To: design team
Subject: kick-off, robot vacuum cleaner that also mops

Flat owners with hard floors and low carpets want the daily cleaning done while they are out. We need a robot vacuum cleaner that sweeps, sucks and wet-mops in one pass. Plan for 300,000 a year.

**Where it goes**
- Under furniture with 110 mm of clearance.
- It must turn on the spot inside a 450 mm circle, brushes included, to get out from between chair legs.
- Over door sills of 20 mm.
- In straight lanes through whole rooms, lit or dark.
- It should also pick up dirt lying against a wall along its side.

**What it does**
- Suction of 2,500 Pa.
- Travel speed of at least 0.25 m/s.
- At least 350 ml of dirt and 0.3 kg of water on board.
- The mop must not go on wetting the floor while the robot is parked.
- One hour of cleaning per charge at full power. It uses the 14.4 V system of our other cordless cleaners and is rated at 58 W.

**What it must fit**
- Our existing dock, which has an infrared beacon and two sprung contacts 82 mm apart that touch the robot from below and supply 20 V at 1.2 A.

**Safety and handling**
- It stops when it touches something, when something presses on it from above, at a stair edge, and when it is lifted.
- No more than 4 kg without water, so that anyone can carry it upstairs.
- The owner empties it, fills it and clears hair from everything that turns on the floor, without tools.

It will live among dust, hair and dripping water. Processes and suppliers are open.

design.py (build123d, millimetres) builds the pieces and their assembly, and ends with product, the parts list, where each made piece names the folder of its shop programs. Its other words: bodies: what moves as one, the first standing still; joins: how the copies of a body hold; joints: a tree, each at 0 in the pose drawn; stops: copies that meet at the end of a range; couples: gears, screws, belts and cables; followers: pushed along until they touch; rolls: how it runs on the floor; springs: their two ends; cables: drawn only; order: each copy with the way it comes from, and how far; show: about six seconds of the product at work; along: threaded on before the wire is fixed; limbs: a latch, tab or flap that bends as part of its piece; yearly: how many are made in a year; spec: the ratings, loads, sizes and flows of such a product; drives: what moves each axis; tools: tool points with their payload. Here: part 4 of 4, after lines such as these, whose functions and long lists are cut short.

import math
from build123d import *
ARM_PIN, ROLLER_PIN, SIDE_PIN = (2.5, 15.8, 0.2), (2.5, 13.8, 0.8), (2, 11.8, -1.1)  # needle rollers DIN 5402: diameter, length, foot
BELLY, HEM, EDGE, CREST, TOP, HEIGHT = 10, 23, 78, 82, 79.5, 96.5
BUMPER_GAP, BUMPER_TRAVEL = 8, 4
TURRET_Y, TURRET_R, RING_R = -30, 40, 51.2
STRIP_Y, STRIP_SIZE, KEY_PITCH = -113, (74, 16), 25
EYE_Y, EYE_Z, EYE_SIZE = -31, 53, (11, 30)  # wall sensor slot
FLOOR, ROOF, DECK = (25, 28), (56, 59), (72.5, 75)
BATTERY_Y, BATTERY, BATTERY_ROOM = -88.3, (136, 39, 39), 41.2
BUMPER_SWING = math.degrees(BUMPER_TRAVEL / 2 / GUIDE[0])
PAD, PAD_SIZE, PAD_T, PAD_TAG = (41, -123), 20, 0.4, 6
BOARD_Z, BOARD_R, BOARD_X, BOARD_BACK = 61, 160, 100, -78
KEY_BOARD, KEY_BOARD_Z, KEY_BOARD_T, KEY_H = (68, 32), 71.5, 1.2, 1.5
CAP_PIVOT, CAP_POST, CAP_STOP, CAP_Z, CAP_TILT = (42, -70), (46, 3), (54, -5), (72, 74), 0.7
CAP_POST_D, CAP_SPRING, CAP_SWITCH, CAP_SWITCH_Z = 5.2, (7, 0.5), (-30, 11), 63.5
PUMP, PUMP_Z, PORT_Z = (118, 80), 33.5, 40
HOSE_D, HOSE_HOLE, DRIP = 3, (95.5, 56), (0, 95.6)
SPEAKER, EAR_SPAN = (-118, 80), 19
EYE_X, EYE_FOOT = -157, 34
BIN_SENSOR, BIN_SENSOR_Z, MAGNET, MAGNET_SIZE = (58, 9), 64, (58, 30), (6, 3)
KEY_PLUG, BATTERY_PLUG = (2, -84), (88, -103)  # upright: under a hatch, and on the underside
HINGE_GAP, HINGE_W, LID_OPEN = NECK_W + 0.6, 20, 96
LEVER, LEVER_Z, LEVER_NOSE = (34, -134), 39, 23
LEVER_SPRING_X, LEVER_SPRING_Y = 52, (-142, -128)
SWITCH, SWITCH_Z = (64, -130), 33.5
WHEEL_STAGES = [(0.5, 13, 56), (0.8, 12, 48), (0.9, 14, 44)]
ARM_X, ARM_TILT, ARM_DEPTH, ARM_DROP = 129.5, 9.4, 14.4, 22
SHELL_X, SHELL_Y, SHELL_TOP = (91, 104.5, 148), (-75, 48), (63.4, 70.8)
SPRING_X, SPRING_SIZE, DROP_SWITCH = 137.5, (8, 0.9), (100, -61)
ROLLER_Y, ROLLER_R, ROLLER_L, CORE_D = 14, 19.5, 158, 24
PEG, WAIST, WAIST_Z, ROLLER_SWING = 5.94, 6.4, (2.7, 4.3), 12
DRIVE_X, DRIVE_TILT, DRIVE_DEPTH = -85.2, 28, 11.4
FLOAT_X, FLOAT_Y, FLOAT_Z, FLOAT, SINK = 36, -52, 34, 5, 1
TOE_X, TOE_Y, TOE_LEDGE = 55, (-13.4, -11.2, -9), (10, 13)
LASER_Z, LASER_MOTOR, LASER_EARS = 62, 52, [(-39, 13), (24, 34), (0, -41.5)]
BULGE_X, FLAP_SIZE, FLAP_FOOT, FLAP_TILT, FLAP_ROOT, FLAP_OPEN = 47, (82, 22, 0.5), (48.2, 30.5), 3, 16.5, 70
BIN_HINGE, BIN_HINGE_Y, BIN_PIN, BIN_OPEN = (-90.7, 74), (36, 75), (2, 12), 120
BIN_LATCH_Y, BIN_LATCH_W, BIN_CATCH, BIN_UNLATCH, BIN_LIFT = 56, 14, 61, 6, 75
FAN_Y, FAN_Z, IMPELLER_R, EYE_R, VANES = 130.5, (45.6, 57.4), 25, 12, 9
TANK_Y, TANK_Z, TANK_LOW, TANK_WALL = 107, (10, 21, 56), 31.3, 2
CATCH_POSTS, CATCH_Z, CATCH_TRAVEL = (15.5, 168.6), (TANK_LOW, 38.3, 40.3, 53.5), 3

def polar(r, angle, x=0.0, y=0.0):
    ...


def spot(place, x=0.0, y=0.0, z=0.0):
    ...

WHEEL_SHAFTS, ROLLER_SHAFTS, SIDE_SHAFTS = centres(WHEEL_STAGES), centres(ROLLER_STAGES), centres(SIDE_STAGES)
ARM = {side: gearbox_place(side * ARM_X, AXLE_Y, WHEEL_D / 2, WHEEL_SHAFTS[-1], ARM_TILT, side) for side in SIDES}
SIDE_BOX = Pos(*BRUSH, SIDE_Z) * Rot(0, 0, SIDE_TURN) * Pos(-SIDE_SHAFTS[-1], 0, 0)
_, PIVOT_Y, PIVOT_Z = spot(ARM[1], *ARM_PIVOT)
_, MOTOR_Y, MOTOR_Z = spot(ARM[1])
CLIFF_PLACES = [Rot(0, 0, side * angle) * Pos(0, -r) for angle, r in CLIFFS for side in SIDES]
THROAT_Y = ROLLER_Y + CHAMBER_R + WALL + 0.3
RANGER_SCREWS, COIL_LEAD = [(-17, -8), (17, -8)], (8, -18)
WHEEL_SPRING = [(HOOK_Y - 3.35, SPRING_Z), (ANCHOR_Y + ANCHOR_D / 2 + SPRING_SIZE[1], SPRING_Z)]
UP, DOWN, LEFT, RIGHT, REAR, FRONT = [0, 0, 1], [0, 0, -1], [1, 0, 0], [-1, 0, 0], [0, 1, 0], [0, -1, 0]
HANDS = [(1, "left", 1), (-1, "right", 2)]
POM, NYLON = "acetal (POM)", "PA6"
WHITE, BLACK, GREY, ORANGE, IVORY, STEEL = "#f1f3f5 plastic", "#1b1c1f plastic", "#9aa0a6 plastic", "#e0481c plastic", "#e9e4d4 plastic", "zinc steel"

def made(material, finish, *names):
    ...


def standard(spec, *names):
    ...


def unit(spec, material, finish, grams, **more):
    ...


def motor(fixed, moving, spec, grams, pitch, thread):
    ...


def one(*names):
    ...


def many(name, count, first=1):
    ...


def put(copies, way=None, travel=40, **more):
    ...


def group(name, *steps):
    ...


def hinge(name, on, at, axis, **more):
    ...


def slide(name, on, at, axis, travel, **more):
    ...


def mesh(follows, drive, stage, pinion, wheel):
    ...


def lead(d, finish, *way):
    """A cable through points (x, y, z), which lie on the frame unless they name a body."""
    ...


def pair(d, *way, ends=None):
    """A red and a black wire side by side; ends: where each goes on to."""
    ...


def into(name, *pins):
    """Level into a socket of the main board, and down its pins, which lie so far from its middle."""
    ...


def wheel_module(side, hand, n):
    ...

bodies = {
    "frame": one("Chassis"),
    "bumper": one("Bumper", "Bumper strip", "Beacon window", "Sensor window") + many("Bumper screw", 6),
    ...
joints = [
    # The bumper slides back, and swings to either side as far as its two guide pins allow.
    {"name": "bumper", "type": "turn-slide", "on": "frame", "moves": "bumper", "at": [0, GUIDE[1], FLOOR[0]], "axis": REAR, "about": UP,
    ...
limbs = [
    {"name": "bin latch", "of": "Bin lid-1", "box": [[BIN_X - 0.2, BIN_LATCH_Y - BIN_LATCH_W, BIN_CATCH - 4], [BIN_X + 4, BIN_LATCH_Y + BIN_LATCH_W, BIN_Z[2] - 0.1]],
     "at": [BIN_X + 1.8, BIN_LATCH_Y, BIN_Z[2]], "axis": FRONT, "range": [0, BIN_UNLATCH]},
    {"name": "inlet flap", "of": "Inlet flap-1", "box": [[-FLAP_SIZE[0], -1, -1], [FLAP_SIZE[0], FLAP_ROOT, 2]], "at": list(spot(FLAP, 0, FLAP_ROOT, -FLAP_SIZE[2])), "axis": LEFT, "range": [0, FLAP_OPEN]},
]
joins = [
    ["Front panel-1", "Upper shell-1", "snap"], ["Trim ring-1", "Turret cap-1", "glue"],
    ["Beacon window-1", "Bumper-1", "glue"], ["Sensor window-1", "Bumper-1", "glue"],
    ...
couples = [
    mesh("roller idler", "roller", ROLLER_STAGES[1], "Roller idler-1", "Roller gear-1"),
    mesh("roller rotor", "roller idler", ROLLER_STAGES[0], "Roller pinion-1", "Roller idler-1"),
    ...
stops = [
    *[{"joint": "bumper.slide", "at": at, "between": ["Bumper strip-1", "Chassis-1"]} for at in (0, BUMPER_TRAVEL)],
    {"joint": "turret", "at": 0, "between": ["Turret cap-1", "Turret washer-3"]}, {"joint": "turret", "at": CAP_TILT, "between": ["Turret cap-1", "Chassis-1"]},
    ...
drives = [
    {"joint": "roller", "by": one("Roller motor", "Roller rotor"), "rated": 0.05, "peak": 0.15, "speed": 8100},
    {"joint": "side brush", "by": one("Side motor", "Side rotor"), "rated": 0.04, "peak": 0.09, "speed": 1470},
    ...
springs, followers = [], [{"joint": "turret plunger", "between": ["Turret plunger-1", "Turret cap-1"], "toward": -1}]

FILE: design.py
for side, hand, n in HANDS:
    Hand = hand.title()
    bodies |= {
        f"{hand} lever": one(f"{Hand} lever"),
        f"{hand} arm": one(f"{Hand} arm", f"{Hand} arm cover") + [f"{name}-{n}" for name in ("Wheel motor", "Inner bush", "Outer bush")]
        + many("Arm screw", 4, 4 * n - 3) + many("Wheel motor screw", 2, 2 * n - 1) + many("Gear pin", 2, 2 * n - 1),
        f"{hand} wheel": [f"{name}-{n}" for name in ("Wheel hub", "Tyre", "Axle", "Axle gear")],
        f"{hand} plunger": [f"Drop plunger-{n}"],
        f"{hand} second gear": [f"Second gear-{n}"],
        f"{hand} first gear": [f"First gear-{n}"],
        f"{hand} rotor": [f"Wheel rotor-{n}", f"Wheel pinion-{n}"],
    }
    train = [f"{hand} rotor", f"{hand} first gear", f"{hand} second gear", f"{hand} wheel"]
    gears = [f"{name}-{n}" for name in ("Wheel pinion", "First gear", "Second gear", "Axle gear")]
    joints += [
        hinge(f"{hand} lever", "frame", (side * LEVER[0], LEVER[1], LEVER_Z), [0, 0, side], range=[0, 10]),
        hinge(f"{hand} arm", "frame", (side * ARM_X, PIVOT_Y, PIVOT_Z), RIGHT, range=[0, ARM_DROP], lifted=True, holds_by="load"),
        slide(f"{hand} plunger", "frame", (side * DROP_SWITCH[0], DROP_SWITCH[1], SHELL_TOP[0]), DOWN, 1),
        *[hinge(name, f"{hand} arm", spot(ARM[side], x), LEFT) for name, x in zip(train, WHEEL_SHAFTS)],
    ]
    couples += [mesh(train[k], train[k + 1], WHEEL_STAGES[k], gears[k], gears[k + 1]) for k in (2, 1, 0)]
    stops += [{"joint": f"{hand} arm", "at": at, "between": one(f"{Hand} arm", f"{Hand} wheel shell")} for at in (0, ARM_DROP)]
    drives.append({"joint": f"{hand} wheel", "by": [f"Wheel motor-{n}", f"Wheel rotor-{n}"], "rated": 0.2, "peak": 0.6, "speed": 490})
    followers += [{"joint": f"{hand} lever", "between": one(f"{Hand} lever", "Bumper"), "toward": -1},
                  {"joint": f"{hand} plunger", "between": [f"Drop plunger-{n}", f"{Hand} arm-1"], "toward": 1}]
    springs += [
        {"copy": f"Wheel spring-{n}", "from": ["frame", [side * SPRING_X, *WHEEL_SPRING[1]]], "to": [f"{hand} arm", [side * SPRING_X, *WHEEL_SPRING[0]]]},
        {"copy": f"Lever spring-{n}", "from": ["frame", [side * LEVER_SPRING_X, LEVER_SPRING_Y[1], LEVER_Z]], "to": [f"{hand} lever", [side * LEVER_SPRING_X, LEVER_SPRING_Y[0], LEVER_Z]]},
        {"copy": f"Turret spring-{n}", "from": ["frame", [side * CAP_POST[0], CAP_POST[1], ROOF[1]]], "to": ["turret", [side * CAP_POST[0], CAP_POST[1], CAP_Z[0]]]},
        {"copy": f"Catch spring-{n}", "from": ["tank", [side * CATCH_POSTS[0], CATCH_POSTS[1], CATCH_Z[0]]], "to": ["tank catch", [side * CATCH_POSTS[0], CATCH_POSTS[1], CATCH_Z[1]]]},
    ]
    joins += [
        [f"Hinge arm-{n}", "Lid-1", "weld"], [f"Hinge pin-{n}", f"Hinge block-{n}", "press"], [f"Bin pin-{n}", "Bin-1", "glue"],
        [f"Carriage pin-{n}", "Carriage-1", "press"], [f"Guard wire-{n}", "Guard-1", "glue"],
        [f"Pivot pin-{n}", f"{Hand} wheel shell-1", "press"], [f"Spring pin-{n}", f"{Hand} wheel shell-1", "press"],
        [f"Inner bush-{n}", f"{Hand} arm-1", "press"], [f"Outer bush-{n}", f"{Hand} arm cover-1", "press"],
        [f"Wheel pinion-{n}", f"Wheel rotor-{n}", "press"], [f"Axle gear-{n}", f"Axle-{n}", "press"], [f"Wheel hub-{n}", f"Axle-{n}", "press"], [f"Tyre-{n}", f"Wheel hub-{n}", "overmould"],
    ]

# Rails: VCELL 14.4 V, 8 A peak, from the battery through a 10 A plug and fuse. VBAT, behind the main switch: the power key closes it,
# the controller holds it, and lets go when the robot is switched off, stuck or low; then the pack gives about 0.13 mA.
# DOCK 20 V, 1.2 A, from the pads: it feeds the charger, 1 A and 16.8 V, which needs no controller and wakes a flat pack.
# +5V, 1.5 A, from a step-down converter that VBAT or DOCK feeds; +3V3, 0.8 A, from a regulator behind it.
# Wheel motors, 1.2 A peak: a DRV8870 bridge each; motor, Hall encoder and drop switch share the wheel plug.
# Roller motor, 2 A peak, and side brush motor, 0.4 A peak: a DRV8870 bridge each, whose shunt limits the current and reports a jam; roller and brush plugs.
# Pump, 0.4 A peak, and laser motor, 0.2 A at 5 V: a low-side MOSFET with a flywheel diode each; pump and laser plugs.
# Fan, 2 A: VBAT to its own driver, with PWM and speed signal, fan plug.
# Ranger and interrupter: +5V through a load switch, and serial data to the mapping computer, laser plug; the coils carry power to the head.
# Cliff sensors, wall sensor, bin sensor, bumper switches, turret switch and keys: a controller input each, on plugs of their own.
# Signal cores run with their supply pair and are not drawn singly
# Speaker: an amplifier on +5V. There is no stop button: a wheel drop, a cliff, the bumper or the turret stops the drives.
RED, DARK, HOSE = "red plastic", "black plastic", "white silicone hose"
PH, XH, GH = (-1, 1), (-1.25, 1.25), (-1.25, 0)
cables = [
    *pair(2, (BATTERY[0] / 2, BATTERY_Y - 6, 19.5), (78, -96, 19.8), (86, -100, 27), ends=[[(BATTERY_PLUG[0] + pin, BATTERY_PLUG[1], z) for z in (44, BOARD_Z)] for pin in (-3.96, 3.96)]),
    *pair(1.4, (-46, -19.4, 47, "carriage"), (-42, -23, 50, "carriage"), (-44, -26, 57), (-46, -32, 61), (-52, -50, 62), (-52, -70, 65), ends=into("roller", *XH)),
    *pair(1, (-24, -44, 64), (-24, -44.5, 61.2), (-24, -50, 60.5), (-24, -68, 60.8), (-20, -74, 64), ends=into("laser", 0, 2)),
    *pair(0.8, (0, -46.5, 66), (0, -44.2, 65.5), (0, -43, 63), (-1.5, -44.5, 60.7), (-6, -50, 60.5), (-14, -68, 60.8), (-19, -74, 62.5), ends=into("laser", 4, 2)),
    *pair(0.8, (LASER_MOTOR - 9, TURRET_Y, 49), (LASER_MOTOR - 12.7, TURRET_Y, 52), (LASER_MOTOR - 13, TURRET_Y, 59), (36, -35, 60.5), (28, -48, 60.5), (8, -62, 60.5), (-7, -67, 60.7), (-11, -73, 63.5), ends=into("laser", -4, -6)),
    *pair(0.8, *[(COIL_LEAD[0], TURRET_Y + y, z, "laser head") for y, z in ((COIL_LEAD[1], 73), (COIL_LEAD[1], 79), (-12, 84), (-4, 85))]),
    *pair(0.8, (CAP_SWITCH[0] - 6.4, CAP_SWITCH[1], 66), (-44, 12, 63), (-58, 6, 61), (-62, -20, 61), (-56, -44, 65), (-38, -62, 66), (-33, -70, 65.4), ends=into("turret", -0.6, 0.6)),
    *pair(1, (0, STRIP_Y + 12, KEY_BOARD_Z + KEY_BOARD_T), (0, -97, 75), (0, -93, 74.4), (1, -87, 74), ends=[[(KEY_PLUG[0] + pin, KEY_PLUG[1], z) for z in (70, BOARD_Z + 1.6)] for pin in (-3.1, -1.9)]),
    *pair(1.6, (-10, FAN_Y + 6, 70), (-12, FAN_Y - 6, 71.3), (0, 108, 71.3), (42, 103, 71.3), (62, 102, 68), (86, 100, 64), (96.5, 91, 64), (97, 50, 65), (95, 18, 65), (76, 4, 64.5), (72, -10, 64.5), (71.5, -40, 63.5), (68, -60, 64.5), (54, -69, 65),
          ends=into("fan", 3, 1)),
    *pair(1, (*PUMP, PUMP_Z + 35), (108, 72, 70.5), (98, 55, 61.5), (96, 16, 61), (76, 1, 61), (72.5, -10, 61), (72, -58, 61), (70, -72, 64), ends=into("pump", *PH)),
    *pair(1, (SPEAKER[0] + 10, SPEAKER[1] - 14, PUMP_Z + 22), (-100, 57, 61), (-96, 16, 62), (-76, 2, 61), (-72.5, -10, 61), (-72, -58, 61), (-70, -72, 64), ends=into("speaker", *PH)),
    *pair(1, spot(SIDE_BOX, 9, 0, 30), (-100, -95, 49), (-107, -102, 57), (-106, -104, 64), ends=into("brush", *PH)),
    *pair(1, (EYE_X, EYE_Y - 6, 60), (-153, -55, 60), (-151.2, -72.6, 60), (-147.7, -78.2, 60), (-132, -90, 63), (-112, -112, 65), ends=into("wall", *GH)),
    *pair(0.8, (BIN_SENSOR[0] + 4, BIN_SENSOR[1] + 7, 67), (67, 11, 63), (68.6, -10, 60.5), (68.4, -44, 60.5), (58, -56, 60.5), (30, -65, 62), (21, -70, 64.8), ends=into("bin", *GH)),
    lead(HOSE_D, HOSE, (*polar(19, 225, *PUMP), PORT_Z), (100.5, 61.5, 40.4), (96.8, 54, 38), (95.5, 51.5, 31.5), (*HOSE_HOLE, 25), (95.3, 66, 23.1), (95, 91, 23.1), (88, 98, 23.1), (64, 99, 23.1),
         (60, 99.5, 25.5), (55, 100, 28), (14, 101, 28), (3, 101, 24), (0, 97.5, 17), (*DRIP, 11)),
    lead(HOSE_D, HOSE, (PUMP[0], TANK_Y + 8, PORT_Z, "tank"), (PUMP[0] - 3, TANK_Y + 14, 34, "tank"), (95, 125, 18, "tank"), (60, 130, 13.6, "tank")),
]
for side, hand, n in HANDS:
    x = lambda value: side * value
    cables += [
        # The motor's lead lies in a loop that the arm draws out as it drops.
        *pair(1.2, (x(93), MOTOR_Y + 2, MOTOR_Z + 11, f"{hand} arm"), (x(93.6), -49, 60), (x(94.4), -44.6, 64.6), (x(95), -49, 69.4), (x(95), -62, 69.5), (x(96), -77, 69), (x(103), -82, 67.5), (x(106), -87, 66), ends=into(f"{hand} wheel", 3, 5)),
        *pair(0.8, (x(DROP_SWITCH[0]), DROP_SWITCH[1] - 6.4, 69), (x(100), -77, 70), (x(107), -83, 69), (x(107), -91, 66.5), ends=into(f"{hand} wheel", -5, 1)),
        *pair(1, spot(CLIFF_PLACES[n + 1], 0, 0, 33), (x(128), -90, 44), (x(115), -110, 58), (x(107), -120, 64.5), ends=into(f"{hand} side cliff", *GH)),
        *pair(1, spot(CLIFF_PLACES[n - 1], 0, 0, 33), (x(48), -154, 36), (x(50), -153, 48), (x(51.5), -154.5, 58), (x(52), -154, 63.5), ends=into(f"{hand} front cliff", *GH)),
        *pair(0.8, (x(SWITCH[0]), SWITCH[1] - 9, SWITCH_Z + 10), (x(72), -140, 51), (x(76), -143, 58), (x(76), -142.5, 63.5), ends=into(f"{hand} bumper", *GH)),
        lead(1.4, RED if side > 0 else DARK, (x(PAD[0]), PAD[1] - 11.2, 18), (x(44), -133.5, 21.5), (x(47.3), -127, 22), (x(47), -120, 22), (x(PAD[0] + 2), PAD[1] + 7.6, 23), (x(PAD[0]), PAD[1] + 8, 28), (x(38), -122, 48),
             (x(36), -150, 53), (x(36), -160, 58.5), (x(36), -159, 64), *into(f"{hand} dock", -1)[0]),
    ]

product = {
    "name": "Robot vacuum cleaner with laser turret and mop",
    "yearly": 300000,
    "pieces": {
        **made("PC-ABS", WHITE, "Chassis", "Bumper", "Bumper strip", "Turret cap"),
        **made("ABS", WHITE, "Upper shell", "Bottom cover", "Front panel", "Lid"),
        **made("PC", WHITE, "Hinge arm"),
        **made("ABS", "#a9b3bb plastic", "Trim ring"),
        **made("TPU", "#d3d9de plastic", "Button strip"),
        **made("PC", "#0b0b0d plastic", "Beacon window", "Sensor window"),
        **made("PC", "clear", "Bin", "Bin lid"),
        **made("ABS", BLACK, "Wheel hub"),
        **made("PC-ABS", BLACK, "Left wheel shell", "Right wheel shell", "Laser base", "Laser platter"),
        **made("PC-ABS", ORANGE, "Laser head"),
        **made("PA6-GF30", BLACK, "Left arm", "Right arm", "Left arm cover", "Right arm cover", "Roller case", "Roller case cover", "Side case", "Side case cover"),
        **made("PA6-GF30", IVORY, "Fan casing", "Fan cover", "Impeller", "Brush hub"),
        **made("ABS", GREY, "Carriage", "Guard", "Mop plate"),
        **made("ABS", "#7d818c plastic", "Tank tray", "Tank shell"),
        **made("PA6-GF30", ORANGE, "Roller core"),
        **made(POM, IVORY, "Hinge block", "Left lever", "Right lever", "Wheel pinion", "Second gear", "Caster fork", "Roller pinion", "Roller gear", "Roller socket", "Roller cap", "Side pinion", "Side gear"),
        **made(POM, ORANGE, "Laser pulley", "Tank catch"),
        **made(NYLON, IVORY, "First gear", "Axle gear", "Roller idler", "Side idler"),
        **made(NYLON, BLACK, "Caster roller"),
        **made("TPU", "black rubber", "Tyre"),
        **made("TPU", "#e0481c rubber", "Roller blade"),
        **made("rubber EPDM", "grey rubber", "Throat", "Guard lip", "Inlet flap"),
        **made("silicone", "#c9ccd4 rubber", "Brush arms", "Filler plug"),
        **made("foam", "dark grey foam", "Bin gasket", "Bin seal", "Fan mat", "Battery cushion"),
        **made("felt", "#5b9bc8 felt", "Mop cloth"),
        **made("cold-heading steel C10C", "nickel", "Axle", "Caster stem", "Caster pin", "Spring pin", "Pivot pin"),
        **made("stainless steel 304", "stainless steel", "Guard wire", "Catch spring", "Lever spring", "Turret spring"),
        **made("spring steel", "blackened steel", "Wheel spring"),
        **made("brass C260", "nickel", "Charging pad"),
        **made("FR4", "green", "Main board", "Button board"),
        **standard("TAPPING 2.9x9.5", "Shell screw", "Cover screw", "Module screw", "Fan screw"),
        **standard("TAPPING 2.2x6.5", "Button board screw", "Hinge screw", "Bumper screw", "Lever screw", "Switch screw", "Sensor screw", "Bin sensor screw", "Board screw", "Speaker screw", "Pump screw",
                   "Drop switch screw", "Turret switch screw", "Laser screw", "Ranger screw", "Head screw", "Fan motor screw", "Catch screw"),
        **standard("TAPPING 2.2x9.5", "Turret screw", "Arm screw", "Roller cover screw"),
        **standard("TAPPING 2.2x16", "Side case screw"), **standard("TAPPING 2.2x19", "Roller case screw"),
        # The motors' screws have a thread-locking patch.
        **standard("ISO7045 M2.5x5", "Wheel motor screw", "Roller motor screw"), **standard("ISO7045 M2x4", "Side motor screw", "Laser motor screw"),
        **standard("ISO7089 M2.5", "Lever washer"), **standard("ISO7089 M3", "Catch washer", "Turret washer"),
        **standard("ISO2338 2x20", "Hinge pin"), **standard("ISO2338 2x12", "Bin pin"), **standard("ISO2338 3x8", "Carriage pin"),
        **{name: unit(f"needle roller DIN 5402 {d} x {length}, length h13", "bearing steel 100Cr6", "steel", grams)
           for name, (d, length, _), grams in (("Gear pin", ARM_PIN, 0.6), ("Roller pin", ROLLER_PIN, 0.53), ("Side pin", SIDE_PIN, 0.29))},
        **standard("BEARING 6803", "Bearing inner ring", "Bearing outer ring"),
        # The roller's bearings have rubber seals (2RS).
        **standard("BEARING 688", "Drive bearing inner ring", "Drive bearing outer ring"), **standard("BEARING 685", "Idle bearing inner ring", "Idle bearing outer ring"),
        **motor("Wheel motor", "Wheel rotor", "brushed DC motor 365, 12 V 3 W, with Hall encoder", 58, 16, 2.5),
        **motor("Roller motor", "Roller rotor", "brushed DC motor 385 with flux ring, 14.4 V 10 W", 92, 16, 2.5),
        **motor("Side motor", "Side rotor", "brushed DC motor 310, 12 V 1.5 W", 28, 17, 2),
        **motor("Laser motor", "Laser rotor", "brushed DC motor 300, 5 V 0.4 W", 22, 17, 2),
        "Fan stator": unit("brushless outrunner motor 14.4 V 30 W with driver and knurled shaft", "steel", STEEL, 42),
        "Fan rotor": unit("brushless outrunner motor 14.4 V 30 W with driver and knurled shaft", "steel", STEEL, 18),
        "Pump": unit("peristaltic pump with gear motor 12 V 1 W", "ABS", IVORY, 46),
        "Pump rotor": unit("peristaltic pump with gear motor 12 V 1 W", POM, IVORY, 4),
        "Battery": unit("lithium-ion pack 4S2P 18650, 14.4 V 5200 mAh, with protection and thermistor, pull tab and 10 A plug", "ABS", "#f0702a plastic", 420),
        "Speaker": unit("speaker 8 ohm 1 W in its sound box", "ABS", BLACK, 22),
        "Cliff sensor": unit("infrared cliff sensor 3.3 V with latches", "PC", "#25262b plastic", 3),
        "Wall sensor": unit("infrared wall distance sensor 3.3 V", "PC", BLACK, 6),
        "Bumper switch": unit("slotted optical switch 3.3 V", "PC", BLACK, 1),
        "Bin sensor": unit("Hall sensor module 3.3 V", "PA6", BLACK, 1),
        **standard("MAGNET 6x3", "Bin magnet"),
        "Drop switch": unit("microswitch 30 V 0.1 A", "PA6", BLACK, 1),
        "Drop plunger": unit("microswitch 30 V 0.1 A", POM, ORANGE, 0.05),
        "Turret switch": unit("microswitch 30 V 0.1 A, 0.7 N, with a foot", "PA6", BLACK, 1),
        "Turret plunger": unit("microswitch 30 V 0.1 A, 0.7 N, with a foot", POM, ORANGE, 0.05),
        "Ranger": unit("laser triangulation module, 785 nm class 1, 5 V", "PC", BLACK, 24),
        "Power coil": unit("inductive power coil 5 V 1 W on ferrite, with its converter and data link", "copper", "copper", 12),
        "Interrupter": unit("photo interrupter 3.3 V", "PC", BLACK, 0.3),
        "Belt": unit("round rubber belt 65 x 1.5", "rubber NBR", "#d9772b rubber", 0.5),  # drawn as fitted, stretched by 11%
        "Inner bush": unit("sintered bronze bush 6x9x10", "sintered bronze", "bronze", 2.3),
        "Outer bush": unit("sintered bronze bush 5x8x4", "sintered bronze", "bronze", 0.8),
        "Bristle strip": unit("nylon bristle strip, 2.4 wide at its back", "PA6", BLACK, 3),
        "Filter": unit("washable pleated filter E11, 108 x 30 x 7, in a soft flanged frame with a pull tab", "TPE", "white plastic", 12),
        "Tank valve": unit("self-closing silicone valve grommet for a 4 mm spigot", "silicone", "grey rubber", 0.4),
    },
    "bodies": bodies,
    "joins": joins,
    "joints": joints,
    "limbs": limbs,
    "stops": stops,
    "couples": couples,
    "followers": followers,
    "springs": springs,
    "drives": drives,
    "cables": cables,
    "rolls": {"along": FRONT, "wheels": [["left wheel", "Tyre-1"], ["right wheel", "Tyre-2"], ["caster roller", "Caster roller-1"]]},
    "tools": [{"on": "Tank tray-1", "at": [0, 135, 25], "payload_kg": 0.3}],  # the water
    "order": [
        put("Chassis-1"), put("Caster stem-1", UP),
        group("caster", put("Caster fork-1"), put("Caster roller-1", DOWN), put("Caster pin-1", LEFT)), put("@caster", DOWN),
        put(many("Cliff sensor", 4), UP), put(one("Left lever", "Right lever"), UP), put(many("Lever washer", 2), UP), put(many("Lever screw", 2), UP), put(many("Lever spring", 2), UP),
        put(many("Bumper switch", 2), path=[[0, 3, 0], [0, 0, 40]]), put(many("Switch screw", 2), UP),
        put(one("Wall sensor", "Bin sensor", "Speaker"), UP), put(one("Sensor screw", "Bin sensor screw") + many("Speaker screw", 2), UP),
        put(one("Pump", "Pump rotor"), path=[[0, -8.5, 0], [0, 0, 50]]), put(many("Pump screw", 2), UP),
        group("side motor", put("Side case cover-1"), put(one("Side motor", "Side rotor"), UP), put(many("Side motor screw", 2), DOWN), put("Side pinion-1", DOWN)),
        group("side gearbox", put("Side case-1"), put("Side pin-1", UP), put("Side gear-1", UP), put("Side idler-1", UP), put("@side motor", UP)),
        group("fan motor", put("Fan cover-1"), put(one("Fan stator", "Fan rotor"), UP), put(many("Fan motor screw", 3), UP), put("Impeller-1", DOWN)),
        group("blower", put("Fan casing-1"), put("@fan motor", UP)),
        put("Fan mat-1", UP, 50), put("@blower", UP, 50), put(many("Fan screw", 2), UP),
        *[step for side, hand, n in HANDS for step in (wheel_module(side, hand, n), put(f"@{hand} module", DOWN, 70))], put(many("Module screw", 6), DOWN),
        put("@side gearbox", DOWN, 50), put(many("Side case screw", 2), DOWN),
        group("roller", put("Roller core-1"), put("Roller blade-1", in_place="poured"), put("Roller socket-1", RIGHT), put(one("Idle bearing inner ring", "Idle bearing outer ring"), LEFT), put("Roller cap-1", LEFT),
              *[put(f"Bristle strip-{k + 1}", [0, *polar(1, 180 * k - DRIVE_TILT)]) for k in range(2)]),
        group("roller gearbox", put("Roller case-1"), put(one("Drive bearing inner ring", "Drive bearing outer ring"), RIGHT), put("Roller pin-1", RIGHT), put(one("Roller motor", "Roller rotor"), LEFT),
              put(many("Roller motor screw", 2), RIGHT), put("Roller pinion-1", RIGHT), put("Roller gear-1", RIGHT), put("Roller idler-1", RIGHT), put("Roller case cover-1", RIGHT), put("Roller cover screw-1", RIGHT)),
        group("guard", put("Guard-1"), put(many("Guard wire", 2), DOWN), put("Guard lip-1", FRONT, 8)),
        group("carriage", put("Carriage-1"), put("Carriage pin-1", LEFT, 15), put("Carriage pin-2", RIGHT, 15), put("@roller gearbox", RIGHT, 50), put(many("Roller case screw", 2), RIGHT)),
        put("@carriage", DOWN, 60), put("Throat-1", path=[[0, 5, 0], [0, 0, 60]]),
        group("head", put("Laser platter-1"), put("Power coil-2", DOWN), put("Ranger-1", UP), put(many("Ranger screw", 2), UP), put("Laser head-1", UP), put(many("Head screw", 3), UP)),
        group("laser unit", put("Laser base-1"), put(one("Laser motor", "Laser rotor"), DOWN), put(many("Laser motor screw", 2), UP), put("Laser pulley-1", UP), put(one("Power coil", "Interrupter"), UP),
              put(one("Bearing inner ring", "Bearing outer ring"), UP), put("Belt-1", in_place="wound"), put("@head", UP)),
        put("@laser unit", UP), put(many("Laser screw", 3), UP),
        put(many("Turret spring", 2) + one("Turret switch", "Turret plunger"), UP), put("Turret switch screw-1", UP),
        # The pads' leads are plugged in while the board lies open.
        put(many("Charging pad", 2) + ["Battery cushion-1"], DOWN, 60), put("Main board-1", UP), put(many("Board screw", 4), UP),
        put("Upper shell-1", UP, 80), put(many("Shell screw", 8), DOWN, 60),
        put("Button board-1", UP), put(many("Button board screw", 4), UP), put("Button strip-1", UP),
        put("Turret cap-1", UP), put(many("Turret washer", 4), UP), put(many("Turret screw", 4), UP), put("Trim ring-1", UP),
        group("bin lid", put("Bin lid-1"), put(one("Bin magnet", "Bin seal"), DOWN)),
        group("bin", put("Bin-1"), put("Inlet flap-1", path=[[0, 5, 0], [0, 0, 50]]), put("Filter-1", REAR), put("Bin gasket-1", REAR),
              put("@bin lid", UP, turn={"at": [BIN_HINGE[0], BIN_LATCH_Y, BIN_HINGE[1]], "axis": FRONT, "angle": 30}), put("Bin pin-1", FRONT, 15), put("Bin pin-2", REAR, 15)),
        put("@bin", UP, 90),
        group("lid", put("Lid-1"), put(many("Hinge arm", 2), DOWN), put(many("Hinge block", 2), FRONT), put(many("Hinge pin", 2), LEFT, 20)),
        put("@lid", UP), put(many("Hinge screw", 4), UP),
        group("bumper", put("Bumper-1"), put("Beacon window-1", REAR), put("Sensor window-1", LEFT)),
        put("@bumper", FRONT, 190), put("Bumper strip-1", DOWN), put(many("Bumper screw", 6), DOWN), put("Front panel-1", UP),
        # The battery is plugged in from below, through the hole beside its pocket.
        put("Battery-1", DOWN, 60), put("Bottom cover-1", DOWN), put(many("Cover screw", 6), DOWN),
        # Roller and guard go in as the user puts them in: one end first, then swung up.
        put("@roller", turn={"at": [sum(WAIST_Z) / 2 - ROLLER_L / 2, ROLLER_Y, ROLLER_R], "axis": REAR, "angle": ROLLER_SWING}, path=[[7, 0, -1.5], [0, 0, -50]]),
        put("@guard", turn={"at": [0, TOE_Y[2], TOE_LEDGE[1] + 0.1], "axis": RIGHT, "angle": 24}, path=[[0, -2.4, 0], [0, 0, -30]]),
        group("brush", put("Brush hub-1"), put("Brush arms-1", UP)), put("@brush", DOWN),
        group("tank", put("Tank shell-1"), put("Tank valve-1", FRONT, 15), put("Tank tray-1", DOWN), put("Filler plug-1", UP), put(many("Catch spring", 2), UP), put("Tank catch-1", UP),
              put(many("Catch washer", 2), UP), put(many("Catch screw", 2), UP)),
        put("@tank", REAR, 120, aside={"Tank catch-1": [0, 0, -CATCH_TRAVEL]}), put("Mop plate-1", DOWN), put("Mop cloth-1", DOWN),
    ],
    "show": [
        {"move": {"roll": 180, "laser head": 1080, "side brush": 720, "roller": 1440, "fan": 2160, "pump": 180, "inlet flap": FLAP_OPEN}, "seconds": 2.2, "steady": True},
        {"move": {"bumper.slide": BUMPER_TRAVEL / 2, "laser head": 1170, "side brush": 780, "roller": 1560}, "seconds": 0.2, "steady": True},
        {"move": {"bumper.turn": BUMPER_SWING, "turret": CAP_TILT, "carriage": FLOAT, "laser head": 1260, "side brush": 840, "roller": 1680}, "seconds": 0.3, "steady": True},
        {"move": {"bumper.turn": 0, "turret": 0, "laser head": 1350, "side brush": 900, "roller": 1800}, "seconds": 0.2, "steady": True},
        {"move": {"roll": 0, "bumper.slide": 0, "carriage": 0, "laser head": 1800, "side brush": 1080, "roller": 2520, "fan": 3600, "pump": 360, "inlet flap": 0}, "seconds": 1.3, "steady": True},
        {"move": {"lid": LID_OPEN}, "seconds": 0.8},
        {"move": {"bin": BIN_LIFT}, "seconds": 0.6},
        {"move": {"bin latch": BIN_UNLATCH}, "seconds": 0.1},
        {"move": {"bin lid": 70}, "seconds": 0.4},
        {"move": {"bin lid": 0}, "seconds": 0.4},
        {"move": {"bin latch": 0}, "seconds": 0.1},
        {"move": {"bin": 0}, "seconds": 0.5},
        {"move": {"lid": 0}, "seconds": 0.6},
    ],
    "spec": {"size": [350, 353, HEIGHT], "grams": 3600, "volts": 14.4, "watts": 58,
             "flows": [{"of": "air", "bar": 0.025, "in": [0, THROAT_Y - 3, 38], "out": [42, FAN_Y + 30, 65], "open": {"inlet flap": FLAP_OPEN}, "bore": 8}]},
}
